Subject: Robot arms for our hire fleet

We hire out production equipment to small workshops, and we want to add a floor-mounted six-axis industrial robot arm for machine loading and part handling. We would take 300 a year. Each arm works two shifts, then moves to the next customer, who may treat it roughly.

It must carry 15 kg, with the load's centre of gravity up to 100 mm in front of the tool flange. At bench height, about 900 mm, the flange must reach 1,200 mm from the robot's centre. The base must swing through 280°. The three main axes should manage 90°/s and the wrist axes 160°/s.

Our grippers fit ISO 9409-1-80-6-M8. Our cabinets hold the controller and six servo amplifiers, run on three-phase 400 V, up to 6 kW, and connect through two heavy-duty size 16 B plugs, one for power and one for signals. We fix machines to concrete with M16 anchors. The floor mounting must fit in a 1 m square, and everything together must weigh less than 600 kg. A crane must be able to lift the arm off its mounting in one piece.

The shops are dusty, at 5 to 35 °C, but nobody hoses the machines down. The arm must not drop when power fails. As EN ISO 10218-1 asks, mechanical stops on the main axes must halt it at full speed and load.

Customers will crash the tool end. One fitter with hand tools should be able to exchange the damaged end on site within an hour, and set every axis to its zero without measuring equipment.

You are general machine builders. At this volume we don't expect permanent moulds or dies, and your fitters have a hoist and hand tools, not an assembly line.

**Design reasoning**

**What the arm has to hold**

The worst steady load comes with the lower arm leaning 76° and the forearm level. The estimated masses are 65 kg for the lower arm, 38 kg for the forearm with its motors, and 16 kg for the wrist.

- Shoulder: 65 × 9.81 × 0.30 + 38 × 9.81 × 0.61 + 16 × 9.81 × 1.24 + 150 × 1.44 = about 830 N m.
- Elbow: 150 × 0.837 + 16 × 9.81 × 0.63 = about 225 N m.
- Wrist tilt: 150 × 0.227 + 5 × 9.81 × 0.07 = about 37.5 N m. Roll sees the same when the hand is bent square.

**Design decisions**

1. **A jointed arm on an 850 mm plate.** A gantry covering 1.2 m on both sides needs a frame about 2.4 m long, which the 1 m square rules out. Links of 625 and 610 mm and a hand of 127 mm reach 625 × sin 76° + 737 = 1,343 mm. The shoulder at 740 mm puts that reach at 891 mm, close to bench height.

2. **Forks at shoulder and elbow.** An arm hung on one side would load its reducer with the whole overhang. Here a reducer carries one side and a ball bearing the other. The lower arm's slot is 140 mm wide and the forearm 128 mm, so the forearm and its motors swing through with 6 mm each side, or 2.6 mm at the head of one blanking screw. Two fixed bearing lines would fight each other, so each far pivot has 0.4 mm of play in its seat. It finds the reducer's axis before its screws are tightened.

3. **Wrist motors behind the elbow.** Two 4.55 kg motors at the wrist would add 9.1 × 9.81 × 0.92 = 82 N m at the shoulder and stand where customers crash the arm. Three concentric shafts carry the drives forward instead. A push rod from the turret could also relieve the arm of the elbow motor, but it meets its dead centre within 180°, and this elbow travels 222°.

4. **A hollow first axis.** A motor on the centre line would push the cables outside. It stands 114 mm off centre and drives a 25/89 spur pair, which leaves a passage through the reducer. The cable trunk rolls in a flat U inside the base, between radii of 254.5 and 98.5 mm, and allows ±160°.

5. **Belts at shoulder and elbow.** Directly driven, the 111:1 shoulder reducer gives 8 × 111 × 0.8 = 710 N m, short of 830. Pulleys of 28 and 40 teeth raise the ratio to 159:1. The elbow shares the motor and pulleys.

6. **Drives, axis by axis.** Rated torque is the lesser of the reducer's rating and motor torque × ratio × 0.8.

| Axis | Needs, N m | Rated / peak, N m | Speed, °/s |
|---|---|---|---|
| A1 | 770 to reach speed in 0.3 s (estimate) | 830 / 2,000 | 90 |
| A2 | 830 steady | 1,010 / 2,500 | 100 |
| A3 | 225 steady | 412 / 1,030 | 110 |
| A4 | 37.5 steady | 44 / 96 | 180 |
| A5 | 37.5 steady | 44 / 96 | 180 |
| A6 | 15 if the load sits 100 mm to the side | 33 / 73 | 250 |

   A1 to A3 use cycloidal reducers, and A4 to A6 compact strain wave units with crossed-roller bearings. Every motor has a holding brake. At the shoulder it holds 12 × 159 = 1,900 N m.

7. **A wrist that unplugs.** Neck, roll joint, fork, head and flange form one unit. A two-piece clamp with two M6 screws draws its tapered flange to the forearm. The fitter opens the clamp and one coupling set screw, then pulls the wrist forward. Motors and cables stay put. Axial screws would have to be turned in the 22 mm gap between forearm and neck, which leaves little room for a key.

8. **Zero by pin.** Resolvers need no battery and suit storage, but repeat every motor turn. Each axis therefore has matching reamed holes in its two links, 8 or 5 mm, for a ground pin.

9. **Stops in polyurethane.** A1, A2, A3 and A5 meet buffers just outside their working range. At 110°/s A1 would bring an estimated 270 J, nearly all that its buffer of 280 J can take. The controller therefore limits it to 90°/s, which leaves 270 × (90 / 110)² = 181 J.

10. **Strength against stiffness.** At the forearm's nose the bending moment is 150 × 0.53 + 16 × 9.81 × 0.33 = about 130 N m and the stress under 2 MPa, so casting and stiffness set the walls. The eight M5 fork screws on a 46 mm circle are tighter: 4 × 84 / (8 × 0.046) = 0.9 kN each, or 64 MPa, against a preload of about 7 kN.

**Making 300 a year**

- Turret, both arms, wrist castings and cast covers: aluminium A356-T6, sand cast. Patterns suit this volume, and cores give closed, hollow links. The shapes need draft, and 3 mm of stock on machined faces.
- Base: grey iron, sand cast. Its weight sits low and doesn't load an axis.
- Floor plate: 35 mm mild steel, flame cut and drilled.
- Pot lid and motor plate: milled 6061-T6, so bores and dowel seats stay true to each other.
- Shafts, pivots, cartridges and nine of the twelve pulleys: turned C45. The driven pulleys of A2, A3 and A4 and the reducer covers: turned 6061-T6.
- A1 gears: 42CrMo4 bar, already tempered and hobbed last, so no quench distorts the teeth.
- Flat covers, mast and brackets: laser-cut mild steel, bent where needed.
- Bought: motors, reducers, slewing ring, bearings, belts, mitre gears, seals, buffers and connectors.

**Cables**

Each motor has one power cable and one resolver cable. From two 16 B inlets, those of the wrist motors run through the base, the hollow shoulder and elbow pivots, and out of the forearm's spine. None crosses axes 4 to 6. The harness is tested on its connector panel and drawn in with its plugs on. Split glands close round it afterwards.

**Assembly and service**

1. Build axis 1 on a stand: reducer, slewing ring, gear pot, wheel, lid, cable drum, cable pan and motor.
2. Anchor the floor plate and set the base on its twelve studs.
3. Measure the gap over the gear pot, grind two shims to it and lower the turret.
4. Hang the lower arm, fit its reducer, then its pivot. Repeat for the forearm. Both stay in the hoist until their braked motors are in.
5. Draw in the harness, then fit belts, covers and motors. The motor covers slide to tension the belts.
6. Fit the wrist motors. Build, fill and run the wrist on the bench, then plug it in.
7. Pin each axis at its zero, then close the covers.

**Check against the brief**

The model that follows has no answer yet to a torn belt, no pose for the crane lift, and too tight a bend in the trunk's loop. All three hold up its release.

- Payload 15 kg, centre 100 mm out: met on steady torque. A4 and A5 use 37.5 of 44 N m.
- Reach 1,200 mm at bench height: met, 1,343 mm.
- Base swing 280°: met, 320°.
- Speeds 90 and 160°/s: met, at least 90 and 180°/s.
- Tool flange: met. The rim has the standard's 100 mm. At 114 mm it would cover the seal carrier behind it, but only grippers that centre on the 50 mm recess would fit.
- 16 B connectors, M16 anchors: met in size. The buyer must still confirm that his plugs take inserts of 40 and 72 contacts, and that his amplifiers read resolvers.
- 400 V: met, but the cabinet must also supply 24 V for the brakes. 6 kW: to be tested. The motors total 9 kW, so the controller must still be set to limit simultaneous peaks.
- Floor mounting within 1 m: met, 850 mm. At twice the shoulder's peak torque an anchor sees 4 × 5,000 / (12 × 0.77) = 2.2 kN, where M16 in sound concrete usually takes roughly 10 kN.
- Under 600 kg: met by estimate, 515 kg, of which the plate is about 115 kg.
- Crane lift in one piece: missed so far. Two M12 eye bolts lift 480 kg on 45° slings, against about 400 kg. The cable pan is screwed into a recess under the base and lifts with it. On the floor plate it would stay behind, and someone would have to reach under the hanging robot to lay the cable loop back. But the arm must lean clear of the slings and still balance, and that pose has to be worked out.
- Holding without power: met by the brakes while the belts are whole, missed when one tears. The brakes act through the belts, so a torn belt would let its axis drop. A2 and A3 need a second brake on the reducer's input shaft, with a sensor that closes it when the belt tears; there 12 N m hold 12 × 111 = 1,330 N m at the shoulder. Its room, and a way to hold A4, A5 and A6, have to be worked out. A6 has a belt in the wrist, and without it a load that sits to the side would swing down.
- Mechanical stops: to be tested. At its limit of 90°/s A1 brings 181 J to a buffer of 280 J, not counting its motor's push. A2 has 170 J of buffer under each leg, and A3 two buffers of 95 J. What all three must absorb, with motor push and falling weight, has to be worked out; where it is too much, the buffer must grow or, at A2 and A3 only, the speed come down, to no less than the 90°/s asked for.
- Wrist exchange within an hour, by one fitter: to be tested.
- Zero without measuring equipment: met, by pins. The holes of A2, A3 and A5 lie under covers, which must come off first.
- Dust, 5 to 35 °C: to be tested. The shoulder bearing's press fit in aluminium may be lost near 46 °C at average tolerances, so casting temperature must be watched. A shop at 35 °C leaves only 11 °C for the arm's own heat, so the outer ring is bonded in with retaining compound as well. So are those at the elbow and the tilt axis, whose fits go near 50 °C.
- 300 a year without permanent moulds: met.
- Two shifts and rough treatment: not shown. The life of reducers, bearings and belts has to be worked out from a typical working cycle, and a crash of the tool end tried.

Weak spots, of which the trunk's two bends stay open:

- The trunk bends tightest where it leaves the cable drum, by estimate as if on a 34 mm radius. Moving cable should have 56 mm, but this bend turns with the drum and doesn't flex; four times the cable's 7.5 mm, or 30 mm, is usual there. Its life in two-shift use is to be tested. Inspect it there. The cable's maker must confirm the 34 mm; if he asks for more, the drum's outlet must be reshaped, which may cost height in the base.
- The trunk's loop does flex where it rolls off the drum. With A1 at 160° it bends there, by estimate, as if on a 36 mm radius, less than the 56 mm for moving cable. That is a miss: before release the loop must be reshaped to reach 56 mm, or the cable's maker must agree to less. Its life there is to be tested too.
- With the lower arm far over, the wrist motors could meet a turret bridge at some elbow angles. The controller bars those corners.
- The 10 mm inner shaft has its first bending speed near 2,800 rpm over the 660 mm between the middles of its bushes. A6 needs 250 / 6 × 50 = 2,083 rpm, plus 60 when A4 and A5 turn too, and must not be run faster.
- Heavy places in the large castings may hold voids. The first ones should be X-rayed.

design.py (build123d, millimetres) builds the pieces and their assembly, and ends with product, the parts list, where each made piece names the folder of its shop programs. Its other words: bodies: what moves as one, the first standing still; joins: how the copies of a body hold; joints: a tree, each at 0 in the pose drawn; couples: gears, screws, belts and cables; order: each copy with the way it comes from, and how far; show: about six seconds of the product at work; stands: false if it is held, hung or bolted down; mounted: what a wall, door or bench holds; yearly: how many are made in a year; spec: the ratings, loads, sizes and flows of such a product; drives: what moves each axis; tools: tool points with their payload; harnesses: wires and cables with their ends, holds and runs, cut to length. Part 1 of 5:

FILE: design.py
"""Six-axis jointed-arm robot, 15 kg: forked turret, forked lower arm, shaft-driven in-line wrist."""

import functools
import math
from collections import namedtuple

from build123d import *


# ---------------------------------------------------------------- kinds of feature

# face: a plane whose z points out of the metal; tap: thread length; sink: counterbore (diameter, depth)
Holes = namedtuple("Holes", "face at d depth tap sink pitch", defaults=(0, None, None))
# steps: (diameter, depth to its shoulder), from the face inward
Bore = namedtuple("Bore", "face steps")
# outside, inside: (diameter, z at which the step ends), from z = 0 upward; lead: length of a lead-in for a lip seal at z = 0
Turned = namedtuple("Turned", "outside inside edge lead", defaults=((), 0.5, 0))
# A turned groove. mouth, floor: (diameter, from z, to z)
Groove = namedtuple("Groove", "mouth floor")
# DIN 6885 key on a shaft: sunk is the depth of its seat
Key = namedtuple("Key", "shaft wide high sunk long")
# HTD pulley: grooves run from the flange at z0 to their open end at z1; screw: height of the set screw
Pulley = namedtuple("Pulley", "shape pitch teeth z0 z1 key screw", defaults=(None,))
# The output face is z = 0. case, flange: (diameter, from, to); core: diameter of the input inside;
# shaft_end: (shoulder, length, key, its place)
Reducer = namedtuple("Reducer", "ratio long output case flange core case_holes output_holes shaft_end", defaults=(None,))
# hub: (diameter, diameter of its collar); back, screw: distances from the apex; recess in the toe: (diameter, distance of its floor)
Bevel = namedtuple("Bevel", "teeth face hub back screw key recess", defaults=(None,))


def up(z, x=0, y=0):
    return Plane((x, y, z), (1, 0, 0), (0, 0, 1))


def down(z, x=0, y=0):
    return Plane((x, y, z), (1, 0, 0), (0, 0, -1))


def near(y, x=0, z=0):
    """A face on the motor side, y from the robot's middle plane."""
    return Plane((x, -y, z), (1, 0, 0), (0, -1, 0))


def far(y, x=0, z=0):
    """A face on the cable side."""
    return Plane((x, y, z), (-1, 0, 0), (0, 1, 0))


def back(x, y=0, z=0):
    return Plane((x, y, z), (0, 1, 0), (1, 0, 0))


def front(x, y=0, z=0):
    return Plane((x, y, z), (0, -1, 0), (-1, 0, 0))


def polar(d, angles):
    return tuple((d / 2 * math.cos(math.radians(a)), d / 2 * math.sin(math.radians(a))) for a in angles)


def circle(d, count, start=0):
    return polar(d, [start + 360 * k / count for k in range(count)])


def paired(*points):
    """Each point and its mirror image across the face's y axis."""
    return tuple((side * x, y) for x, y in points for side in (-1, 1))


def tip_d(pitch, teeth):
    """Outside diameter of an HTD pulley (ISO 13050)."""
    return round(pitch * teeth / math.pi - {5: 1.14, 8: 1.37}[pitch], 2)


def circlip_groove(shaft, z):
    floor, _, thick = CIRCLIPS[shaft]
    return Groove(*((d, z, z + thick + CIRCLIP_PLAY) for d in (shaft, floor)))


def vee(d):
    """Thickness of a wrist flange at this diameter."""
    return VEE_RIM + (VEE_D - d) / 2 * math.tan(math.radians(VEE_ANGLE))


# ---------------------------------------------------------------- standards

CENTRE = ((0, 0),)
STOCK, LEAD_IN, EDGE_BREAK, DRAFT, PRESS = 3, 0.5, 0.5, 1, 0.015
SPIGOT_PLAY, PILOT_PLAY, SLIP = 0.25, 0.15, 0.08  # play in large milled seats, small milled seats, and turned or bored seats
GEAR_PLAY, LARGE_GEAR_PLAY = 0.02, 0.04  # play in the pilots that set the centre distance of a gear pair: turned ones, and large finish-milled ones
DOWEL_PLAY, DOWEL_TRAVEL = 0.04, 1  # the loose seat of a dowel: its oversize, and how far a slot is drawn out toward the other dowel
PIVOT_FLOAT = 0.4  # a pivot finds the axis of the reducer opposite before its screws are tightened
SLIDE, END_FLOAT = 0.02, 1  # a floating bearing ring: its play on the diameter, and its gap to the shoulder
BELT_SLACK, BELT_TAKE_UP, WASHER_T = 3, 1, 1.6  # how far the covers that carry motors 2 and 3 slide, to fit and to tension their belts
SEAL_PRESS, BORE_UNDER = 0.25, 0.003  # oversize of a rubber-cased seal, DIN 3760; undersize of a bearing's bore, ISO 492
CAP_D, CAP_T = 52, 7  # bore sealing cap
PITCH = {3: 0.5, 4: 0.7, 5: 0.8, 6: 1, 8: 1.25, 10: 1.5, 12: 1.75, 16: 2}
CAP_HEAD = {3: (5.5, 2.5), 4: (7, 3), 5: (8.5, 4), 6: (10, 5), 8: (13, 6), 10: (16, 8), 12: (18, 10), 16: (24, 14)}  # ISO 4762: head, key
BUTTON_HEAD = {4: 7.6, 5: 9.5, 8: 14}  # ISO 7380
CIRCLIPS, CIRCLIP_PLAY = {10: (9.6, 13.2, 1), 17: (16.2, 22, 1), 20: (19, 24.2, 1.2)}, 0.1  # DIN 471: groove, outside, thickness
RING_SHIM = 0.5
BEARINGS = {6900: (10, 22, 6), 6201: (12, 32, 10), 6003: (17, 35, 10), 6904: (20, 37, 9), 6906: (30, 47, 9), 6006: (30, 55, 13),
            6807: (35, 47, 7), 6813: (65, 85, 10), 6818: (90, 115, 13), 6020: (100, 150, 24)}
SEALED_GRAMS = {6900: 10, 6201: 37, 6904: 36, 6906: 50, 6006: 116, 6807: 30, 6813: 130, 6818: 280, 6020: 1250}  # the sizes that are ordered as 2RS
WIDE_CLEARANCE = (6906, 6807, 6813, 6818, 6020)  # rings that a press fit stretches or closes: ordered as C3
ALLOY_PRESS = {47: 0.033, 115: 0.059, 150: 0.068}  # seats of outer rings that turn under load in warm aluminium: 47 N7, 115 P7 and 150 P7 (ISO 286); retaining compound bonds the rings in as well
CLIP_T, TRUNK_D, ARM_TRUNK_D, WRIST_TRUNK_D, BRANCH_D, GROMMET_BORE = 2, 27, 21, 18, 13, 13
GLAND_D, TOP_GLAND_D = 25, 32  # the threads of the split glands pass the motor plugs
CLIP_HOLE = Holes(up(CLIP_T), CENTRE, 5.5, CLIP_T)
GROOVE, GROOVE_FLARE = {5: (2.2, 1.6, 0.5), 8: (3.6, 2.65, 1)}, 7  # HTD 5M and 8M (ISO 13050): depth, root radius, tip radius; angle of the flanks
BELT_BACK = {5: 1.7, 8: 2.6}
KEY_10, KEY_19, KEY_24 = Key(10, 3, 3, 1.8, 8), Key(19, 6, 6, 3.5, 28), Key(24, 8, 7, 4, 25)
LONG_KEY = KEY_10._replace(long=12)
KEY_20, KEY_30 = LONG_KEY._replace(shaft=20), KEY_10._replace(shaft=30)  # low keys on the thin tubes
INPUT_KEY = KEY_24._replace(long=18)
# Mastering: at each axis's zero a ground pin drops through a reamed hole in one link into a reamed hole in the next
ARM_PIN, WRIST_PIN = 8, 5

# ---------------------------------------------------------------- axes and pose

SHOULDER_Z, ARM_LONG, FOREARM_LONG, HAND_LONG = 740, 625, 610, 127
LEAN, DROOP, ROLL, TILT = 1.5, 29, 18, 35

# ---------------------------------------------------------------- motors and reducers

MOTOR_SQUARE, MOTOR_FLANGE, MOTOR_PILOT, MOTOR_SHAFT, MOTOR_LONG = 150, 12, 130, 50, 215  # IEC 60072 flange FF165
MOTOR_AT = circle(165, 4, 45)
MOTOR_HOLES = Holes(up(MOTOR_FLANGE), MOTOR_AT, 11, MOTOR_FLANGE)
ROTOR_TAP = Holes(down(0.5 - MOTOR_SHAFT), CENTRE, 8, 24, 20)
POWER_SOCKET, SIGNAL_SOCKET = back(8, 83, 78), back(14, 66, 124)  # their mouths
SMALL_SQUARE, SMALL_FLANGE, SMALL_PILOT, SMALL_SHAFT, SMALL_LONG = 104, 8, 95, 40, 182  # IEC 60072 flange FF115
SMALL_AT = circle(115, 4, 45)
SMALL_HOLES = Holes(up(SMALL_FLANGE), SMALL_AT, 9, SMALL_FLANGE)
SMALL_ROTOR_TAP = Holes(down(-SMALL_SHAFT), CENTRE, 6, 20, 16)
SMALL_POWER, SMALL_SIGNAL = (Plane(Rot(0, 0, -20) * Plane((-3, y, z), (0, 1, 0), (-1, 0, 0)).location) for y, z in ((52, 128), (47, 158)))  # mouths
TIE_BRIDGE = front(-51, 0, 122)

# The six reducers: size and rating as in the catalogues; pilots, bolt circles, dowel holes and input shafts as ordered
A1 = Reducer(36.75, 73, 150, (200, 6, 65), (250, 25, 45), 80, Holes(up(45), circle(228, 12, 15), 10, 20, 20), Holes(up(73), circle(124, 9), 13.5, 73, sink=(20, 13)))
A2 = Reducer(111, 92, 154, (182, 12, 86), (244, 59, 79), 30, Holes(up(79), circle(220, 12, 15), 11, 20), Holes(up(92), circle(120, 9, 20), 13.5, 92, sink=(20, 16)), (114.5, 21, INPUT_KEY, 10.5))
A3 = Reducer(105, 76, 128, (152, 14, 70), (190, 35, 55), 30, Holes(up(55), circle(173, 12, 15), 9, 20), Holes(up(76), circle(98, 9, 10), 11, 76, sink=(18, 16)), (98.5, 21, INPUT_KEY, 10.5))
A4 = Reducer(80, 50, 58, (85, 4, 46), (123, 20, 28), 30, Holes(down(20), circle(103, 8, 22.5), 6.6, 8), Holes(down(0), circle(46, 8, 22.5), 5, 15, 12))
A5 = Reducer(80, 38, 56, (72, 7, 38), (93, 31, 38), 22, Holes(up(38), polar(82, range(40, 321, 40)), 5.5, 7), Holes(down(0), circle(32, 8, 22.5), 6, 16, 13), (35.5, 13, LONG_KEY, 6))
A6 = Reducer(50, 38, 48, (70, 10, 38), (93, 10, 17), 20, Holes(down(10), circle(82, 8, 22.5), 5.5, 7), Holes(down(0), circle(34, 6), 5, 14, 12), (86.5, 13, KEY_10, 6))
STRAIN_WAVE = (A4, A5, A6)
OUTPUT_DOWELS = {A5.output: Holes(down(0), polar(47, (90,)), 5 + DOWEL_PLAY, 5.5), A6.output: Holes(down(0), polar(34, (90,)), 4 + DOWEL_PLAY, 5.5)}
A6_JOURNAL = 72.5  # the shoulder of the head bearing on the last input shaft

# ---------------------------------------------------------------- floor plate and base

PLATE_D, PLATE_T, PLATE_BORE, PLATE_EDGE = 850, 35, 420, 1.5  # the rim's chamfer is wider than the flame cut strays
ANCHORS = Holes(up(PLATE_T), polar(770, [61 + 90 * k + a for k in range(4) for a in (-20, 0, 20)]), 18, PLATE_T)
JACK_HOLES = Holes(up(PLATE_T), polar(760, [a + k for k in (0, 180) for a in (13, 73, 125)]), 16, PLATE_T, PLATE_T)
STUD_AT = circle(650, 12, 15)
STUD_TAPS = Holes(up(PLATE_T), STUD_AT, 16, PLATE_T, PLATE_T)
PAN_D, PAN_T, PAN_TOP = 584, 1.5, PLATE_T + 2  # the trunk's loop rolls on it; it hangs in a recess under the base, clear of the floor plate, and lifts off with the robot
PAN_SEAT = Bore(down(PLATE_T), ((PAN_D + 2, PAN_TOP - PLATE_T),))
PAN_TAPS = Holes(down(PAN_TOP), circle(562, 4, 45), 5, 14, 11)
PAN_POCKETS = Holes(up(PLATE_T), PAN_TAPS.at, 15, 5)  # in the floor plate, for the heads of the pan's screws

FOOT_R, FOOT_Z, DRUM_R, DRUM_WALL, RIM_R, RIM_Z0, RIM_Z = 350, 55, 280, 10, 317, 314, 384
BASE_RIBS, RIB_T, RIB_R = 6, 12, 305
MOUTH_ANGLE, MOUTH_WIDE, MOUTH_Z = -109, 150, 108
SLEW_BORE, SLEW_D, SLEW_Z, SLEW_HIGH = 474, 614, 334, 56  # crossed-roller ring 14 0544, drilled to order
DECK_Z0, DECK_Z1, DECK_BOSS_Z, DECK_BOSS_R, A1_Z, CABLE_TUBE_Z = 152, 164, 195, 126, 172, 154
A1_SEAL = (A1.case[0], 230, 15)  # sits in the collar of the deck, runs on the pin ring, and closes the gear room from below
PANEL_X, PANEL_Z, PANEL_WINDOW = 294, 128, (120, 90)
# The stop of axis 1 is a web between deck, drum and bearing flange; its flanks (x, y) lie square to the buffers
STOP_WEB, STOP_Z = ((170, 6), (219, 22), (274, 12)), 268
LUG_FACE, LUG_SIZE = back(140, -22, 134), (68, 44, 16)  # takes the trunk's clip and the earth screw, in line with the window
NUT_SEAT_D, NUT_SEAT_Z = 618, 53
FOOT_HOLES = Holes(up(NUT_SEAT_Z), STUD_AT, 18, NUT_SEAT_Z - PLATE_T)
DECK_DRAINS = Holes(up(DECK_Z1), circle(400, 4, 45), 6.6, DECK_Z1 - DECK_Z0)
# Bolt circles of the slewing ring, seat of the reducer, and connectors
SLEW_INNER = Holes(up(SLEW_HIGH - 1), circle(504, 16), 13.5, SLEW_HIGH - 1, sink=(20, 13))
DISC_AT = polar(584, [k + a for k in (90, 270) for a in (-21, -13, -4, 4, 13, 21)] + [k + a for k in (0, 180) for a in (-20, -7, 7, 20)])
SLEW_OUTER = Holes(up(SLEW_HIGH), DISC_AT, 12, 28, 24)
SLEW_GREASE = Holes(up(SLEW_HIGH), circle(584, 2), 4, SLEW_HIGH / 2 + 2)
SLEW_MASTER = Holes(up(SLEW_HIGH - 1), polar(504, (101,)), ARM_PIN, 12)
SLEW_TAPS = Holes(up(SLEW_Z), SLEW_INNER.at, 12, 28, 21)
DECK_BORE = Bore(up(DECK_BOSS_Z), (A1_SEAL[1:], (210, 19), (A1.output, DECK_BOSS_Z - A1_Z)))
TUBE_BORE = Bore(up(A1_Z), ((60, A1_Z - CABLE_TUBE_Z), (52, 28)))
DECK_TAPS = Holes(up(A1_Z), A1.output_holes.at, 12, 27, 27)
BASE_CLIP = Holes(LUG_FACE, ((-20, -10),), 5, LUG_SIZE[2], LUG_SIZE[2])
# Base, turret, lower arm and forearm each have an earth screw on a face that is left bare
EARTH_TAP, LUG_T, LOCK_WASHER_T = Holes(LUG_FACE, ((18, -2),), 6, LUG_SIZE[2], LUG_SIZE[2]), 0.8, 0.7
PANEL_SIZE, PANEL_T, INLET_T, INLET_DEEP, INLET_RAIL = (146, 124), 6, 4.5, 12, 8
PANEL_TAPS = Holes(back(PANEL_X, 0, PANEL_Z), paired((66, 18), (66, -18)) + ((0, 55), (0, -55)), 5, 14, 10)
INLET_AT, INLET_CUTOUT, INLET_SCREWS = ((38, 0), (-38, 0)), (35, 82), paired((16, 51.5), (16, -51.5))  # bulkhead housing size 16 B, 57 wide over its levers
INLET_TAPS = Holes(up(PANEL_T), tuple((x + u, y + v) for x, y in INLET_AT for u, v in INLET_SCREWS), 4, PANEL_T, PANEL_T)

# ---------------------------------------------------------------- axis 1 drive

# The slewing ring alone sets the turret's height: the gap over the pot is measured, and two shims are ground to it
TURRET_Z, SHIM_T, SHIM_R, SHIM_ANGLE = SLEW_Z + SLEW_HIGH, 2.5, (208, 234), 62
POT_Z0, POT_FLOOR, POT_LEDGE, POT_Z1, POT_RIM = A1_Z + A1.flange[2], 16, 292, TURRET_Z - SHIM_T, 28
GEAR_MODULE, WHEEL_TEETH, PINION_TEETH, BACKLASH = 2, 89, 25, 0.1
A1_MOTOR_X = -GEAR_MODULE * (WHEEL_TEETH + PINION_TEETH) / 2
LID_D, LID_T, WHEEL_Z = 380, 16, 260
LID_FIT = LID_D - SPIGOT_PLAY
POT_BORE = Bore(up(POT_Z0 + POT_FLOOR + STOCK), ((266, STOCK), (A1.case[0], POT_FLOOR + STOCK)))
POT_SEAT = Bore(up(POT_LEDGE + STOCK), ((LID_D, STOCK),))
POT_HOLES = Holes(up(POT_Z0 + POT_FLOOR), A1.case_holes.at, 11, POT_FLOOR)
POT_TAPS = Holes(up(POT_Z1), polar(442, [k + a for k in (0, 180) for a in (-27, -20, -13, 13, 20, 27)]), 10, 24.5, 22)
DOG_X, DOG_SIZE, SWIVEL_BUFFER = -185, (60, 31), (55, 35)
DOG_HOLE = Holes(far(16, -191, 244), CENTRE, 8.5, 32)
DOG_TAPS = [Holes(side(15, DOG_HOLE.face.origin.X, DOG_HOLE.face.origin.Z).rotated((lean, 0, 0)), CENTRE, 10, 14, 14) for side, lean in ((near, DRAFT), (far, -DRAFT))]
POT_DRAIN = Holes(far(162.5, 0, 240), CENTRE, 12, 16, 16, pitch=1.5)
DRAIN_PORT = Holes(Plane(Rot(0, 0, 30) * far(DRUM_R, 0, POT_DRAIN.face.origin.Z).location), CENTRE, 25, DRUM_WALL + 1)  # in the drum, for key and drain hose
LID_HOLES = Holes(up(LID_T), polar(348, range(-135, 136, 45)), 9, LID_T)
LID_TAPS = Holes(up(POT_LEDGE), LID_HOLES.at, 8, 21, 16)
LID_DOWELS = Holes(up(LID_T), polar(348, (112.5, -112.5)), 8, LID_T)
POT_DOWELS = LID_DOWELS._replace(face=up(POT_LEDGE), depth=12)
LID_SEAL_BORE = Bore(up(LID_T), ((75, 8), (64, LID_T)))
LID_MOTOR_BORE = Bore(up(LID_T, A1_MOTOR_X), ((MOTOR_PILOT + LARGE_GEAR_PLAY, 4), (64, LID_T)))
LID_MOTOR_TAPS = Holes(LID_MOTOR_BORE.face, MOTOR_AT, 10, LID_T, LID_T)
LID_PLUG = Holes(up(LID_T, 0, -110), CENTRE, 12, LID_T, LID_T, pitch=1.5)
MAST_FOOT, MAST_HIGH, MAST_WIDE, MAST_T = 45, 165, 70, 3
MAST_FACE = up(LID_T, 0, -40).rotated((0, 0, -90))
ANGLE_CORNER = 10
MAST_HOLES = Holes(up(MAST_T), ((28, -20), (28, 20)), 6.6, MAST_T)
MAST_TAPS = Holes(MAST_FACE, MAST_HOLES.at, 6, LID_T, LID_T)
MAST_CLIP = Holes(front(0, -TRUNK_D / 2 - 9, MAST_HIGH - 12), CENTRE, 5, MAST_T, MAST_T)
CABLE_TUBE = Turned(((60.08, 166),), ((52, 166),), 1)
# A plastic liner hangs on the mast, turns in the fixed cable tube and carries the cable drum. The trunk lies still in both, and rolls off the drum in a U
LINER_Z, LINER_SPIGOT, LINER_HEAD = 122, 50, 64
LINER = Turned(((LINER_SPIGOT - SLIP, 21), (51.4, 203), (LINER_HEAD, 250)), ((44, 250),), 1)
REEL_HOLES = Holes(back(MAST_T), ((0, 29), (0, 53)), 5.5, MAST_T)
LINER_TAPS = Holes(near(LINER_HEAD / 2, 0, POT_LEDGE + LID_T - LINER_Z), REEL_HOLES.at, 5, 11, 11)
LINER_HOLES = [Holes(side(LINER_SPIGOT / 2, 0, 12), CENTRE, 6.1, 4) for side in (near, far)]
REEL_R, REEL_FLANGE_R, REEL_HUB_R, REEL_WALL, REEL_Z, REEL_SHOULDER, REEL_TOP = 85, 118, 33, 5, 40, 100, LINER_Z + LINER.outside[0][1]
REEL_BORE = Bore(up(REEL_TOP), ((LINER_SPIGOT, 26),))
REEL_TAPS = [Holes(side(REEL_HUB_R + 1, 0, LINER_Z + h.face.origin.Z), CENTRE, 6, 10, 10) for side, h in zip((near, far), LINER_HOLES)]
REEL_GATE, REEL_TIES, REEL_TRUNK_Z = (10, 75), (-42, -8), REEL_Z + REEL_WALL + TRUNK_D / 2 + 1  # angles of the trunk's way out and of its two ties
TIE_HOLES = [Holes(Plane(Rot(0, 0, a) * back(REEL_R + 1, 0, REEL_TRUNK_Z).location), ((0, -7), (0, 11)), 6, REEL_WALL + 3) for a in REEL_TIES]
WHEEL = Turned(((GEAR_MODULE * (WHEEL_TEETH + 2), 20),), ((72, 10), (150, 20)))
WHEEL_HOLES = Holes(up(10), circle(86, 6), 6.6, 10)
A1_INPUT_TAPS = Holes(up(WHEEL_Z - A1_Z), WHEEL_HOLES.at, 6, 12, 12)
PINION = Turned(((GEAR_MODULE * (PINION_TEETH + 2), 24), (40, 46)), ((24, 46),))

# ---------------------------------------------------------------- turret

DISC_R, DISC_Z0, DISC_Z1 = 326, TURRET_Z - 2, 408
TURRET_X, TURRET_Y, CORNER_X, CORNER_Y, TURRET_WALL = 256, 225, 194, 146, 11
GABLE_Z, GABLE_SLOPE, GABLE_R = 928, 0.64, 110
GAP_Y, CHEEK_Y, PAD_Y = 129, 153, 227
FEED_RIB, FEED_RIB_Z = (70, 70), 875  # in each cheek: feeds the boss of axis 2 from the riser on the crown
BRIDGE_Z, BRIDGE_T, WINDOW_WIDE, WINDOW_Z = 650, 22, 216, (424, 622)
COVER_R, COVER_DROP, COVER_T = 148, 320, 20
PAD_RUN_OUT = ((PAD_Y + 6, 429), (PAD_Y - 15, 394), (PAD_Y + 6, 394))  # (y, z): a cover's pad slopes away at its foot, so the cutter leaves no square step
A2_BELT = 203.4  # centre distance of belt 680-8M on 40 and 28 teeth
# Bolt circles and bearing seats
DISC_SEAT = Bore(down(DISC_Z0), ((SLEW_D + SPIGOT_PLAY, 2),))
DISC_HOLES = Holes(up(DISC_Z1 + 1), DISC_AT, 13.5, DISC_Z1 + 1 - TURRET_Z, sink=(20, 9))
FLOOR_HOLES = Holes(up(DISC_Z1 + 1), POT_TAPS.at, 11, DISC_Z1 + 1 - TURRET_Z, sink=(20, 6))
DISC_NIPPLES = Holes(up(DISC_Z1), SLEW_GREASE.at, 8, DISC_Z1 - TURRET_Z, DISC_Z1 - TURRET_Z, pitch=1)
DISC_MASTER = Holes(up(DISC_Z1), SLEW_MASTER.at, ARM_PIN, DISC_Z1 - TURRET_Z)
CHEEK_VENTS = Holes(near(GAP_Y + TURRET_WALL), paired((55, 462), (55, 545), (20, 462), (20, 545)), 6.6, TURRET_WALL)
A2_BORE = Bore(near(CHEEK_Y + STOCK, 0, SHOULDER_Z), ((248, STOCK), (A2.case[0], CHEEK_Y + STOCK - GAP_Y)))
A2_TAPS = Holes(near(CHEEK_Y, 0, SHOULDER_Z), A2.case_holes.at, 10, CHEEK_Y - GAP_Y, CHEEK_Y - GAP_Y)
A2_PIVOT_BORE = Bore(far(CHEEK_Y + STOCK, 0, SHOULDER_Z), ((248, STOCK), (110, CHEEK_Y + STOCK - GAP_Y)))
A2_PIVOT = Turned(((100 - SLIDE, 24 + END_FLOAT), (110 - PIVOT_FLOAT, 54), (160, 64)), ((84, 64),), 1)
A2_PIVOT_HOLES = Holes(up(64), circle(138, 6), 9, 10)
A2_PIVOT_TAPS = Holes(far(CHEEK_Y, 0, SHOULDER_Z), A2_PIVOT_HOLES.at, 8, CHEEK_Y - GAP_Y, CHEEK_Y - GAP_Y)
CHEEK_MASTER = Holes(A2_PIVOT_TAPS.face, ((105, 0),), ARM_PIN, CHEEK_Y - GAP_Y)
CHEEK_CLIP = Holes(far(CHEEK_Y + 24, -20, 590), CENTRE, 5, 16, 12, (16, 2))
CHEEK_EARTH = Holes(far(CHEEK_Y + 24, 75, 590), CENTRE, 6, 20, 16, (26, 2))
COVER_AT = polar(274, (60, 120)) + paired((137, -20), (137, -172))
COVER_TAPS = [Holes(side(PAD_Y, 0, SHOULDER_Z), COVER_AT, 8, 30, 30) for side in (near, far)]
EYE_Z = 908
EYE_TAPS = Holes(up(EYE_Z), ((0, -175), (0, 175)), 12, 28, 28)
CHEEK_GLANDS = Holes(near(TURRET_Y - 2, 169), ((0, 701), (0, 659)), GLAND_D, 19, 19, (33, 5), 1.5)
GROMMET_FACE, GROMMET_HOLE = near(GAP_Y, 170, 500), 30  # lets cables into the belt's cheek and keeps fingers out
# The legs meet a rail at 78 degrees, on its sloping top
BUFFER_PAD, BUFFER_SIZE, BUFFER_FOOT, BUFFER_HIGH, BUFFER_OFFSET = (50, 230), (40, 228), 8, (33, 41), 5
BUFFER_HOLES = Holes(up(BUFFER_FOOT), ((0, -45), (0, 45)), 6.6, BUFFER_FOOT)
BUFFER_TAPS = [Holes(up(BRIDGE_Z, side * (TURRET_X - 15)), BUFFER_HOLES.at, 6, 19, 15) for side in (-1, 1)]
BRACKET_Y, BRACKET_Z, BRACKET_FOOT, BRACKET_OUT, BRACKET_HIGH, BRACKET_T = -140, 484, 80, 106, 96, 4
BRACKET_HOLES = Holes(up(BRACKET_T, 50), ((0, -28), (0, 28)), 9, BRACKET_T)
BRACKET_TAPS = Holes(back(TURRET_X, BRACKET_Y + BRACKET_HOLES.face.origin.X, BRACKET_Z), BRACKET_HOLES.at, 8, 18, 14)

# Fittings on the turret: inspection plate, reference switch and hose bracket
CORNER_FACE = Plane((-(TURRET_X + CORNER_X) / 2, -(TURRET_Y + CORNER_Y) / 2, DISC_Z1), (TURRET_X - CORNER_X, CORNER_Y - TURRET_Y, 0), (CORNER_Y - TURRET_Y, CORNER_X - TURRET_X, 0))
CORNER_PLATE_SIZE = (80, 216)
CORNER_TAPS = Holes(Plane(CORNER_FACE.location * Rot(-DRAFT, 0, 0) * Pos(0, 124, 1)), paired((30, 98), (30, -98)), 5, 14, 14)
GABLE_ANGLE = math.degrees(math.atan(GABLE_SLOPE))
SWITCH_SIZE = (100, 30, 24)
SWITCH_TAPS = Holes(Plane(Pos(0, -150, GABLE_Z) * Rot(0, GABLE_ANGLE, 0) * Pos(112, 0, 1)), paired((35, 0)), 5, 12, 9)
SWITCH_WAY = Holes(SWITCH_TAPS.face, ((0, -4),), 13, 15)  # takes the plug of the switch
SWITCH_HOLES = Holes(up(SWITCH_SIZE[2]), SWITCH_TAPS.at, 5.5, SWITCH_SIZE[2], sink=(9.5, 7))
HOSE_HOLE = Holes(front(0, 0, 58), CENTRE, 40.5, BRACKET_T)

# Covers of the shoulder, about axis 2 with z outward
COVER_HOLES = Holes(up(COVER_T), COVER_AT, 9, COVER_T, sink=(16, 10))
A2_MOTOR_BORE = Bore(up(COVER_T, 0, -A2_BELT), ((MOTOR_PILOT + PILOT_PLAY, COVER_T),))
A2_MOTOR_TAPS = Holes(A2_MOTOR_BORE.face, MOTOR_AT, 10, COVER_T, COVER_T)
HATCH_R, HATCH_DROP, HATCH_T, SHEET_T = 80, 98, 2, 3
HATCH_TAPS = Holes(up(COVER_T), paired((48, 32), (68, -88)), 5, 9, 9)

# ---------------------------------------------------------------- lower arm, about axis 2

HUB_R, ARM_Y, LEG_X, SLOT_Y, SLOT_Z, SLOT_R, HEAD_R, ARM_WALL = 145, 124, 102, 70, 118, 22, 113, 8
CASE_R, CASE_DROP, CASE_FOOT, CASE_Y, CASE_T, BACK_COVER_T = 138, 285, 100, 125, 65, 20
A2_Y, A3_Y, LEG_Y = 94, 53, 88  # output faces, and the inner wall of each leg
HUB_CORNER = ((116, 58), (97, 104), (89, 150))  # (x, z) of the core that hollows the corners under the slot
A3_BELT = 183.4  # centre distance of belt 640-8M on 40 and 28 teeth
# Seats of reducers, bearings and pivots
HUB_BOSS_Y, FOREARM_BOSS_Y, CAP_SEAT, CAP_LEDGE = A2_Y - 25, A3_Y - 25, 23, 38
HUB_DRIVE_BORE = Bore(near(ARM_Y), ((190, 22), (A2.output, ARM_Y - A2_Y), (CAP_D, ARM_Y - A2_Y + CAP_SEAT), (CAP_LEDGE, ARM_Y - HUB_BOSS_Y)))
# Grease that has passed through a reducer gathers under the cap, and leaves by a way drilled through a rib to the outside
HUB_OUTLET = Holes(back(HUB_R, 9 - A2_Y), CENTRE, 12, HUB_R - CAP_D / 2 + 2, 18, (20, 3), 1.5)
HUB_TAPS = Holes(near(A2_Y), A2.output_holes.at, 12, A2_Y - HUB_BOSS_Y, A2_Y - HUB_BOSS_Y)
HUB_CLIP = Holes(far(-HUB_BOSS_Y, -35, 8), CENTRE, 5, 15, 11)  # a driver reaches it through the hollow pivot
HUB_BEARING_BORE = Bore(far(ARM_Y), ((150 - ALLOY_PRESS[150], 25), (138, 33)))
HUB_MASTER = Holes(far(ARM_Y), CHEEK_MASTER.at, ARM_PIN, ARM_WALL)
A3_BORE = Bore(near(CASE_Y, 0, ARM_LONG), ((196, CASE_Y - LEG_Y), (A3.case[0], CASE_Y - SLOT_Y)))
A3_TAPS = Holes(near(LEG_Y, 0, ARM_LONG), A3.case_holes.at, 8, LEG_Y - SLOT_Y, LEG_Y - SLOT_Y)
A3_PIVOT_BORE = Bore(far(CASE_Y, 0, ARM_LONG), ((196, CASE_Y - LEG_Y), (98, CASE_Y - SLOT_Y)))
A3_PIVOT = Turned(((90 - SLIDE, 13 + END_FLOAT), (98 - PIVOT_FLOAT, 38), (136, 45)), ((78, 45),), 1)
A3_PIVOT_HOLES = Holes(up(45), circle(118, 6), 9, 7)
A3_PIVOT_TAPS = Holes(far(LEG_Y, 0, ARM_LONG), A3_PIVOT_HOLES.at, 8, LEG_Y - SLOT_Y, LEG_Y - SLOT_Y)
LEG_MASTER = Holes(A3_PIVOT_TAPS.face, ((0, 83),), ARM_PIN, LEG_Y - SLOT_Y)
CASE_AT = polar(258, (53, 127)) + paired((120, -68), (96, -240))
CASE_TAPS = [Holes(side(CASE_Y, 0, ARM_LONG), CASE_AT, 6, 22, 18) for side in (near, far)]
LEG_CLIPS = Holes(far(LEG_Y - 3), ((0, 385), (0, 450), (46, 385)), 5, 15, 15, (16, 2))
LEG_EARTH = Holes(far(LEG_Y + 2, -38, 500), CENTRE, 6, 20, 20, (20, 2))
LEG_GLANDS = Holes(front(-LEG_X - 1, -96), ((0, 320), (0, 270)), GLAND_D, 12, 12, (33, 3), 1.5)
ELBOW_BUFFER, ELBOW_BUFFER_Y = (40, 40), 90
ELBOW_BUFFER_TAPS = Holes(front(-LEG_X - 1, 0, ARM_LONG - 120), paired((ELBOW_BUFFER_Y, 0)), 8, 21, 21, (41, 9))
# A shelf behind each leg holds its buffer square to the flat top of the forearm's lug
LUG_TOP, SHELF_X, SHELF_SLOPE, SHELF_T, SHELF_Y, GUSSET_GAP = 54, 168, 15, 14, 112, 24
SHELF = Pos(0, 0, ARM_LONG) * Rot(0, SHELF_SLOPE, 0) * Pos(SHELF_X, 0, -LUG_TOP - ELBOW_BUFFER[1])
SHELF_SIDE = ((-45, 0), (23, 0), (23, -18), (-23, -84))  # (x, z) of its gussets, from the buffer's seat
BACK_BUFFER_TAPS = Holes(Plane(SHELF), ((0, -ELBOW_BUFFER_Y), (0, ELBOW_BUFFER_Y)), 8, SHELF_T, SHELF_T)
HEAD_FIXING = Holes(front(-HEAD_R, -98, ARM_LONG), CENTRE, 8, 17, 17, (16, 3))

# Belt case of the elbow, about axis 3 with z outward
CASE_HOLES = Holes(up(CASE_T), CASE_AT, 6.6, 19, sink=(12, 9))
CASE_RELIEFS = Holes(down(0), tuple((x, (BELT_SLACK - BELT_TAKE_UP) / 2 - y) for x, y in CASE_AT), 11, CASE_T - CASE_HOLES.depth)  # under the slots
A3_MOTOR_BORE = Bore(up(CASE_T, 0, -A3_BELT), ((MOTOR_PILOT + PILOT_PLAY, 15),))
A3_MOTOR_TAPS = Holes(A3_MOTOR_BORE.face, MOTOR_AT, 10, 15, 15)
CASE_LID_BORE = Bore(up(CASE_T), ((150, 15),))
CASE_LID = Turned(((149.9, 4), (196, 8), (38, 20), (24, 26)))
CASE_LID_HOLES = Holes(up(8), circle(180, 4, 45), 5.5, 4)
CASE_LID_TAPS = Holes(up(CASE_T), CASE_LID_HOLES.at, 5, 15, 15)
BACK_COVER_HOLES = Holes(up(BACK_COVER_T), CASE_AT, 6.6, BACK_COVER_T, sink=(11, 7))
BELT_PORT, BELT_PORT_SIZE = Plane(Pos(-122.4, -135, 34) * Rot(0, 0, 7.6) * Rot(0, 1.2, 0) * front(0).location), (56, 22)  # the belt is gauged through here

# Belt stages of axes 2 and 3
DRIVE_PULLEY = Pulley(Turned(((42, 4), (tip_d(8, 28), 27), (78, 30), (42, 46)), ((24, 46),)), 8, 28, 27, 4, KEY_24)
DRIVEN_PULLEY = Pulley(Turned(((108, 6), (tip_d(8, 40), 28.5), (44, 34.5)), ((70, 13), (24, 34.5))), 8, 40, 6, 28.5, INPUT_KEY)

# An input cover closes the grease room of each of these reducers, and holds the input's seal and the floating outer ring of its bearing
A2_COVER = Turned(((A2.flange[0], 8), (196, 21.5), (66, 34.5)), ((A2.case[0], 14.5), (55 + SLIDE, 27.5), (42, 34.5)))
A3_COVER = Turned(((A3.flange[0], 8), (159, 29.5), (66, 42.5)), ((A3.case[0], 22.5), (55 + SLIDE, 35.5), (42, 42.5)))
A2_COVER_HOLES, A3_COVER_HOLES = (r.case_holes._replace(face=up(c.outside[0][1]), depth=c.outside[0][1]) for r, c in ((A2, A2_COVER), (A3, A3_COVER)))
# The nipple; the outlet is on the output side
A2_PORTS, A3_PORTS = (Holes(up(c.outside[1][1]), polar(128, (90,)), 8, 7, 7, pitch=1) for c in (A2_COVER, A3_COVER))

# ---------------------------------------------------------------- forearm, about axis 3, x toward the motors

FOREARM_Y, FOREARM_WALL, NOSE_X, NOSE_R, CONE_X, CONE_R = 64, 7, -305, 63, -222, 88
BOX_X0, BOX_X1, BOX_Z, RIDGE_Z, BULKHEAD_X = 133, 233, 203, 172, 141
MOTOR_PLATE_T, WRIST_BELT, MOTOR_SLIDE = 12, 130, 3  # belt 460-5M on 40 and 40 teeth; how far motors 4 and 5 slide to fit and to tension it
# Seats of reducer, bearings and roll joint
FOREARM_DRIVE_BORE = Bore(near(FOREARM_Y), ((A3.output, FOREARM_Y - A3_Y), (CAP_D, FOREARM_Y - A3_Y + CAP_SEAT), (CAP_LEDGE, FOREARM_Y - FOREARM_BOSS_Y)))
FOREARM_OUTLET = HUB_OUTLET._replace(face=down(-139, 0, 9 - A3_Y), depth=115, tap=24, sink=(20, 9))
FOREARM_TAPS = Holes(near(A3_Y), A3.output_holes.at, 10, A3_Y - FOREARM_BOSS_Y, A3_Y - FOREARM_BOSS_Y)
FOREARM_BEARING_BORE = Bore(far(FOREARM_Y), ((115 - ALLOY_PRESS[115], 14), (107, 20)))
FOREARM_MASTER = Holes(far(FOREARM_Y), LEG_MASTER.at, ARM_PIN, FOREARM_WALL)
RETAINER = (43, 92, 2)  # holds the outer ring of the bulkhead bearing
BULKHEAD_BORE = Bore(back(BULKHEAD_X + STOCK), ((RETAINER[1] + 2, STOCK), (47 + SLIDE, 12), (40.1, 24)))
RETAINER_TAPS = Holes(back(BULKHEAD_X), circle(80, 4, 45), 4, 10, 10)
NOSE_PILOT = 48
NOSE_BORE = Bore(front(NOSE_X), ((NOSE_PILOT, 20),))
NOSE_TAPS = Holes(front(NOSE_X), circle(64, 8, 22.5), 6, 18, 14)
# Ports at the set screws of the inner shafts, and at each motor pulley to lead its belt on and gauge it
SERVICE_BORES = [Bore(far(FOREARM_Y, x, z), ((CAP_D, 16),)) for x, z in ((202, 18), (172, WRIST_BELT), (172, -WRIST_BELT))]
SIGHT_X, SIGHT_AT, SIGHT_SIZE, SIGHT_PRESS = 208, ((0, 122), (0, 8), (0, -136)), (36, 16), 0.06
COUPLING_PORT, COUPLING_PORT_SIZE = near(FOREARM_Y, 212, -28), (28, 26, 7)
# Tapped points for the user's hose clips, closed by button screws
BOX_FIXING = Holes(near(FOREARM_Y, 148, 184), CENTRE, 8, FOREARM_WALL + 2, FOREARM_WALL + 2, (16, 1))
CONE_FIXING = Holes(near(76, -276), CENTRE, 8, 16, 16, (16, 7))
PLATE_AT = paired((56, 190), (56, 65), (56, -65), (56, -190))
BOX_TAPS = Holes(back(BOX_X1), PLATE_AT, 6, 15, 12)
BOX_DOWELS = Holes(back(BOX_X1), ((0, 194), (0, -194)), 6, 10)
SPINE_ANGLE = 15
SPINE = Pos(0, 0, 143) * Rot(0, -SPINE_ANGLE, 0)
FOREARM_GLAND = Holes(Plane(SPINE), ((30, 0),), TOP_GLAND_D, 22, 22, (50, 3), 1.5)
FOREARM_PLUG = Holes(Plane(SPINE), ((-72, 0),), 12, 22, 22, (20, 2), 1.5)
BREATHER_TAP = Holes(Plane(SPINE), ((108, 0),), 12, 22, 22, (30, 2), 1.5)
BOX_CLIP_PAD, BOX_CLIP_PAD_SIZE = up(BOX_Z - 1, 224, 16), (30, 72)
BOX_CLIP = Holes(BOX_CLIP_PAD, ((0, 5),), 5, 16, 16)
BOX_EARTH = Holes(BOX_CLIP_PAD, ((0, 24),), 6, 16, 16)

# Plate of the three wrist motors
MOTOR_PLATE_SIZE = (2 * FOREARM_Y, 2 * BOX_Z - 2, 6)
PLATE_HOLES = Holes(up(MOTOR_PLATE_T), PLATE_AT, 6.6, MOTOR_PLATE_T, sink=(11, 6))
PLATE_DOWELS = Holes(up(MOTOR_PLATE_T), BOX_DOWELS.at, 6, MOTOR_PLATE_T)
PLATE_BORES = [Bore(up(MOTOR_PLATE_T, 0, y), ((SMALL_PILOT + PILOT_PLAY, MOTOR_PLATE_T),)) for y in (WRIST_BELT, -WRIST_BELT, 0)]
MOTOR_SLOT = (SMALL_PILOT + PILOT_PLAY + MOTOR_SLIDE, SMALL_PILOT + PILOT_PLAY)  # the M6 screws leave the same travel in the motors' holes of 9
MOTOR_WASHER = (6.4, 14, 3)  # bridges those holes
PLATE_TAPS = Holes(up(MOTOR_PLATE_T), tuple((x, y + k * WRIST_BELT) for k in (1, -1, 0) for x, y in SMALL_AT), 6, MOTOR_PLATE_T, MOTOR_PLATE_T)

# Roll joint
VEE_D, VEE_ROOT, VEE_RIM, VEE_ANGLE, VEE_LONG, VEE_SPIGOT = 90, 80, 4, 15, 11, 4
JOINT_X, ADAPTER_FACE = NOSE_X - VEE_LONG, VEE_SPIGOT + VEE_LONG
ADAPTER = Turned(((NOSE_PILOT - SLIP, VEE_SPIGOT), (VEE_ROOT, 9), (VEE_D, ADAPTER_FACE), (NOSE_PILOT - SLIP, ADAPTER_FACE + VEE_SPIGOT)), ((40.1, 14), (36, ADAPTER_FACE + VEE_SPIGOT)))
ADAPTER_GROOVE = Groove(*((d, 6, ADAPTER_FACE - vee(d)) for d in (VEE_D, VEE_ROOT)))
ADAPTER_HOLES = Holes(up(ADAPTER_FACE), NOSE_TAPS.at, 6.6, VEE_LONG, sink=(11, 6.5))
ADAPTER_DOWEL = Holes(up(ADAPTER_FACE), ((32, 0),), 5, VEE_LONG)
NECK = Turned(((VEE_D, VEE_LONG), (127, 54)), ((NOSE_PILOT, 26), (A4.case[0], 54)))
NECK_GROOVE = Groove(*((d, vee(d), VEE_LONG) for d in (VEE_D, VEE_ROOT)))
NECK_HOLES = Holes(down(VEE_LONG), A4.case_holes.at, 6.6, 43, sink=(11, 7))
NECK_DOWEL = ADAPTER_DOWEL._replace(face=down(0), depth=6)
BAND_WIDE, BAND_GAP, BAND_SCREW_R = 2 * VEE_LONG - 1, 5, 53.5
BAND = Turned(((124, BAND_WIDE),), ((VEE_ROOT + 2, BAND_WIDE),))
BAND_GROOVE = Groove(*((d, BAND_WIDE / 2 - vee(d), BAND_WIDE / 2 + vee(d)) for d in (VEE_ROOT + 2, VEE_D + 2)))
BAND_HOLE, BAND_NOTCH = Holes(back(10, -BAND_SCREW_R, BAND_WIDE / 2), CENTRE, 6.6, 10 - BAND_GAP / 2), (31, 11, 31)  # an open notch takes the head
BAND_NOTCH_AT = ((BAND_NOTCH[1] - BAND_NOTCH[0]) / 2, 0)
BAND_TAP = Holes(front(BAND_GAP / 2, BAND_SCREW_R, BAND_WIDE / 2), CENTRE, 6, 18, 15)
A4_X = -398
ROLL_HOUSING = Turned(((126, 16), (120, 79)), ((A4.case[0], 18), (78, 60 - END_FLOAT), (85 + SLIDE, 79)), 1)
ROLL_HOUSING_TAPS = Holes(down(0), A4.case_holes.at, 6, 23, 19)
ROLL_FIXING = Holes(back(63, 0, 8), CENTRE, 5, 15, 11, (11, 1))
ROLL_PLUG = Holes(back(60, 0, 44), CENTRE, 12, 22, 22, (20, 4), 1.5)
ROLL_MASTER = Holes(up(79), ((0, -53),), WRIST_PIN, 8)
SPINDLE = Turned(((71, 43), (65 + PRESS, 63)), ((58, 3), (26, 42), (30, 51), (37 + SLIDE, 63)))
SPINDLE_HOLES = Holes(up(63), A4.output_holes.at, 5.5, 60)

# The three concentric shafts: (outside, bore, front end, rear end)
GUARD, A4_TUBE, A5_TUBE, A6_SHAFT = (40, 36, -315, 131), (30 + PRESS, 25, -344, 155), (20, 13, -482, 186), (10, 0, -497, 204)
A4_SHANK, A5_SHANK, RELIEF, RAMP = (A4_TUBE[2], 131), (-434, 152), 0.4, 1.5  # from where to where each tube is thinner than its journals
A4_KEYS, A5_KEYS, A6_KEYS = ((KEY_30, 148),), ((KEY_20, -465), (KEY_20, 173)), ((KEY_10, -490), (LONG_KEY, 196.5))
# Two circlips hold gear, shims and bearing on the front end of the middle tube, and so locate it; its rear end slides on a key in its pulley.
# The inner shaft is located in that tube, between its gear and a third circlip; the bellows of its coupling takes up what the arm grows
FORK_BEARING_X, A5_CLIPS, A6_CLIP, COUPLING_X = -455, (-479.8, -446), 188.1, 192
A5_GROOVES, A6_GROOVES = [circlip_groove(20, x - A5_TUBE[2]) for x in A5_CLIPS], [circlip_groove(10, A6_CLIP - A6_SHAFT[2])]

DOG, DOG_SLOT = Key(30, 6, 3.2, 3.6, 14), Key(30, 6.1, 6, 5, 40)  # the wave generator's dog in the open slot of its tube
BUSH_SEATS = [Holes(face, CENTRE, 14, 15) for face in (down(0), up(A5_TUBE[3] - A5_TUBE[2]))]
BUSH = Turned(((18, 2), (14.03, 12)), ((10.05, 12),), 0.2)
COUPLING = Turned(((40, 12.5), (32, 15), (38, 17), (32, 21), (38, 23), (32, 25.5), (40, 38)), ((10, 12.5), (28, 25.5), (19, 38)))
COUPLING_SCREWS = ((10, 6), (19, 31))  # shaft, height
A4_PULLEY = Pulley(Turned(((35, 1), (41, 10), (68, 12), (tip_d(5, 40), 24)), ((30, 14), (41, 15), (47 + 2 * SLIDE, 24))), 5, 40, 12, 24, KEY_30, 5.5)
A5_PULLEY = Pulley(Turned(((30.01, 9), (35, 11), (68, 13), (tip_d(5, 40), 24), (30, 35)), ((20 + SLIDE, 35),)), 5, 40, 13, 24, KEY_20)  # runs in a bearing of its own
# The motor pulleys are steel, shrunk on their shafts and drawn against the shoulder by an end screw
A4_MOTOR_PULLEY = Pulley(Turned(((tip_d(5, 40), 12), (68, 14), (34, 89)), ((26, 52.5), (19 - PRESS, 89))), 5, 40, 12, 0, KEY_19)
A5_MOTOR_PULLEY = Pulley(Turned(((tip_d(5, 40), 12), (68, 14), (34, 73)), ((26, 36.5), (19 - PRESS, 73))), 5, 40, 12, 0, KEY_19)

# ---------------------------------------------------------------- wrist, about its centre, x toward the elbow

FORK_R, FORK_Y, FORK_GAP, FORK_NECK, FORK_X, CROTCH_X, WRIST_COVER_T = 58, 62, 45, 40, 152, 70, 28
A5_CROSS, A6_CROSS = 110, 102.5  # belts 350-5M and 335-5M on 24 and 24 teeth, each round an idler
BEVEL_MODULE = 1.5
A5_BEVEL, A5_TUBE_BEVEL = Bevel(30, 8, (24, 13.5), 35, 29, KEY_10), Bevel(30, 8, (29, 25), 44.5, None, KEY_20, (29, 22))
A6_BEVEL = Bevel(18, 6, (20, 13.5), 23.5, 18.5, KEY_10)
# Gear room and seats of the fork
FORK_A5_BORE = Bore(near(FORK_Y), ((A5.case[0], FORK_Y - FORK_GAP),))
FORK_A5_TAPS = Holes(near(FORK_Y), A5.case_holes.at, 5, 14, 11)
CARTRIDGE_FACES = (near(FORK_Y, A5_CROSS), far(FORK_Y, A6_CROSS), far(FORK_Y))
CARTRIDGE_BORES = [Bore(face, ((48, deep),)) for face, deep in zip(CARTRIDGE_FACES, (48, 48, FORK_Y - FORK_GAP))]
CARTRIDGE_Y = 35
CARTRIDGE = Turned(((35, 10), (48 - SLIP, 27), (66, 31)), ((22 - PRESS, 6), (19, 12), (17, 24.9), (22 - PRESS, 31)), 0.3)
# The cartridge on the tilt axis has a longer nose: the head's seal runs on it, and it slides in the tilt bearing
TILT_NOSE, TILT_SEAL = 8, (35, 47, 7)
TILT_CARTRIDGE = Turned(*(tuple((d, z + TILT_NOSE) for d, z in steps) for steps in (((TILT_SEAL[0] - SLIDE, 10), *CARTRIDGE.outside[1:]), ((24, 0), *CARTRIDGE.inside))), CARTRIDGE.edge, 2)
CARTRIDGE_SPAN = 25  # from one bearing to the next; the outer one stays 0.1 off its shoulder
CARTRIDGE_HOLES = Holes(up(31), circle(57, 4), 4.5, 4)
TILT_CARTRIDGE_HOLES = CARTRIDGE_HOLES._replace(face=CARTRIDGE_HOLES.face.offset(TILT_NOSE))
CARTRIDGE_TAPS = [Holes(face, CARTRIDGE_HOLES.at, 4, 13, 10) for face in CARTRIDGE_FACES]
CROTCH_BORE = Bore(front(CROTCH_X), ((60, 6), (57, 72), (32, 85)))
FORK_PILOT = (37 - GEAR_PLAY, 2.95)  # shuts the outer ring of the fork bearing in
FORK_HOLES = Holes(back(FORK_X), A4.output_holes.at, 5.5, 10)
FORK_PLUG = Holes(up(FORK_NECK + 2, 114), CENTRE, 16, 19, 19, (26, 3), 1.5)
FORK_MASTERS = (Holes(back(FORK_X), ROLL_MASTER.at, WRIST_PIN, 18), Holes(far(FORK_Y), ((41, 0),), WRIST_PIN, FORK_Y - FORK_GAP))
TILT_BUFFER_TAPS = [Holes(side(way * (FORK_NECK + 2), 85), CENTRE, 4, 14, 14, (17, 7)) for side, way in ((up, 1), (down, -1))]
# An idler bears on the back of each belt; its eccentric, turned by a tommy bar, takes up 3.5 of belt
IDLER_X, IDLER_Z, IDLER_THROW = 60, (13.5, 14.8), 2
ECCENTRIC = Turned(((17, 9.5), (12, 19.7)), edge=0.3)
ECCENTRIC_HOLE = Holes(up(ECCENTRIC.outside[-1][1]), ((IDLER_THROW, 0),), 5.3, ECCENTRIC.outside[-1][1])
TOMMY_HOLE = Holes(far(ECCENTRIC.outside[0][0] / 2, 0, 5), CENTRE, 3, 4)
WRIST_COVER_AT = ((-37, 37), (-37, -37), (48, 36), (48, -36), (139, 31), (139, -31))
WRIST_COVER_HOLES = Holes(up(WRIST_COVER_T), WRIST_COVER_AT, 4.5, WRIST_COVER_T, sink=(8, 10))
WRIST_COVER_PORT = Holes(up(WRIST_COVER_T), CENTRE, 12, 4)  # a key turns the pulley through here
WRIST_COVER_FACES = (near(FORK_Y), far(FORK_Y).rotated((0, 180, 0)))
WRIST_COVER_TAPS = [Holes(face, WRIST_COVER_AT, 4, 13, 10) for face in WRIST_COVER_FACES]
IDLER_TAPS = [Holes(face, ((IDLER_X + IDLER_THROW, z),), 5, FORK_Y - FORK_GAP, FORK_Y - FORK_GAP) for face, z in zip(WRIST_COVER_FACES, IDLER_Z)]
WRIST_PULLEY = Pulley(Turned(((20, 3.5), (42, 5), (tip_d(5, 24), 15.5)), ((10, 13), (15, 15.5)), 0.3), 5, 24, 5, 15.5, LONG_KEY)
PULLEY_Y = CARTRIDGE_Y + CARTRIDGE.outside[-1][1] + RING_SHIM  # a shim ring lies between its hub and the bearing's inner ring
BELT_GUIDE = Turned(((14.8, 2), (42, 4)), edge=0.2)  # clamps a wrist pulley and is its outer flange
GUIDE_HOLE = Holes(up(4), CENTRE, 4.5, 4, sink=(8, 2.2))
# Cross shafts: (inner end, outer end, key for the bevel gear, key for the pulley)
A5_CROSS_SHAFT, A6_CROSS_SHAFT = (17.5, 79.5, 27, 72.5), (10.5, 79.5, 17.5, 72.5)
COLLAR, COLLAR_EDGE = (12, CARTRIDGE_Y + BEARINGS[6900][2], CARTRIDGE_Y + CARTRIDGE_SPAN), 0.3  # between the inner rings: takes the end screw's pull, and the seal runs on it
SPACER = Turned(((13.5, CARTRIDGE_Y - A6_BEVEL.back),), ((10.1, CARTRIDGE_Y - A6_BEVEL.back),), 0.2)

HEAD_BARREL_R, HEAD_Y, HEAD_NECK_R, COLLAR_R, HEAD_X, A5_Y, A6_X = 52, 43.5, 41, 55, -102, 31, -110
# Seats inside the head
HEAD_DRIVE_BORE = Bore(near(HEAD_Y), ((76, 7.5), (A5.output, HEAD_Y - A5_Y)))
HEAD_HOLES = Holes(near(A5_Y), A5.output_holes.at, 6.6, 7)
HEAD_DOWEL = Holes(near(A5_Y), [(x, -y) for x, y in OUTPUT_DOWELS[A5.output].at], 5, 5)  # the pilot centres the head, one dowel clocks it
CLAMP_RING = (20, 42.6, 2)  # spreads the heads of the eight screws over the web
HEAD_BEARING_BORE = Bore(far(HEAD_Y), ((47 - ALLOY_PRESS[47], 14.5), (43, HEAD_Y + A5_Y - HEAD_HOLES.depth)))
HEAD_FRONT_BORE = Bore(front(HEAD_X), ((94, 9), (A6.case[0], 32), (39, 62), (35 + SLIDE, 91)))
HEAD_TAPS = Holes(front(HEAD_X + 9), A6.case_holes.at, 5, 13, 10)
HEAD_PLUG = Holes(down(-HEAD_BARREL_R), CENTRE, 12, 33, 19, (20, 4), 1.5)
HEAD_MASTER = Holes(far(HEAD_Y), FORK_MASTERS[1].at, WRIST_PIN, 8)
SEAL_RING = Turned(((94 - SLIP, 2.5), (112, 12)), ((62, 4), (68, 12)))  # its spigot clamps the reducer, its shoulder stays 0.5 off the head
SEAL_RING_HOLES = Holes(up(12), A6.case_holes.at, 5.5, 12, sink=(9.5, 7.5))
TOOL_FLANGE = Turned(((55, 10), (100, 23)), ((48, 6), (16, 17), (50, 23)))  # rim, bolt circle, recess and dowel after ISO 9409-1-80-6-M8
FLANGE_HOLES = Holes(up(17), A6.output_holes.at, 5.5, 11, sink=(9.5, 5.5))
TOOL_TAPS = Holes(up(23), circle(80, 6), 8, 13, 13)
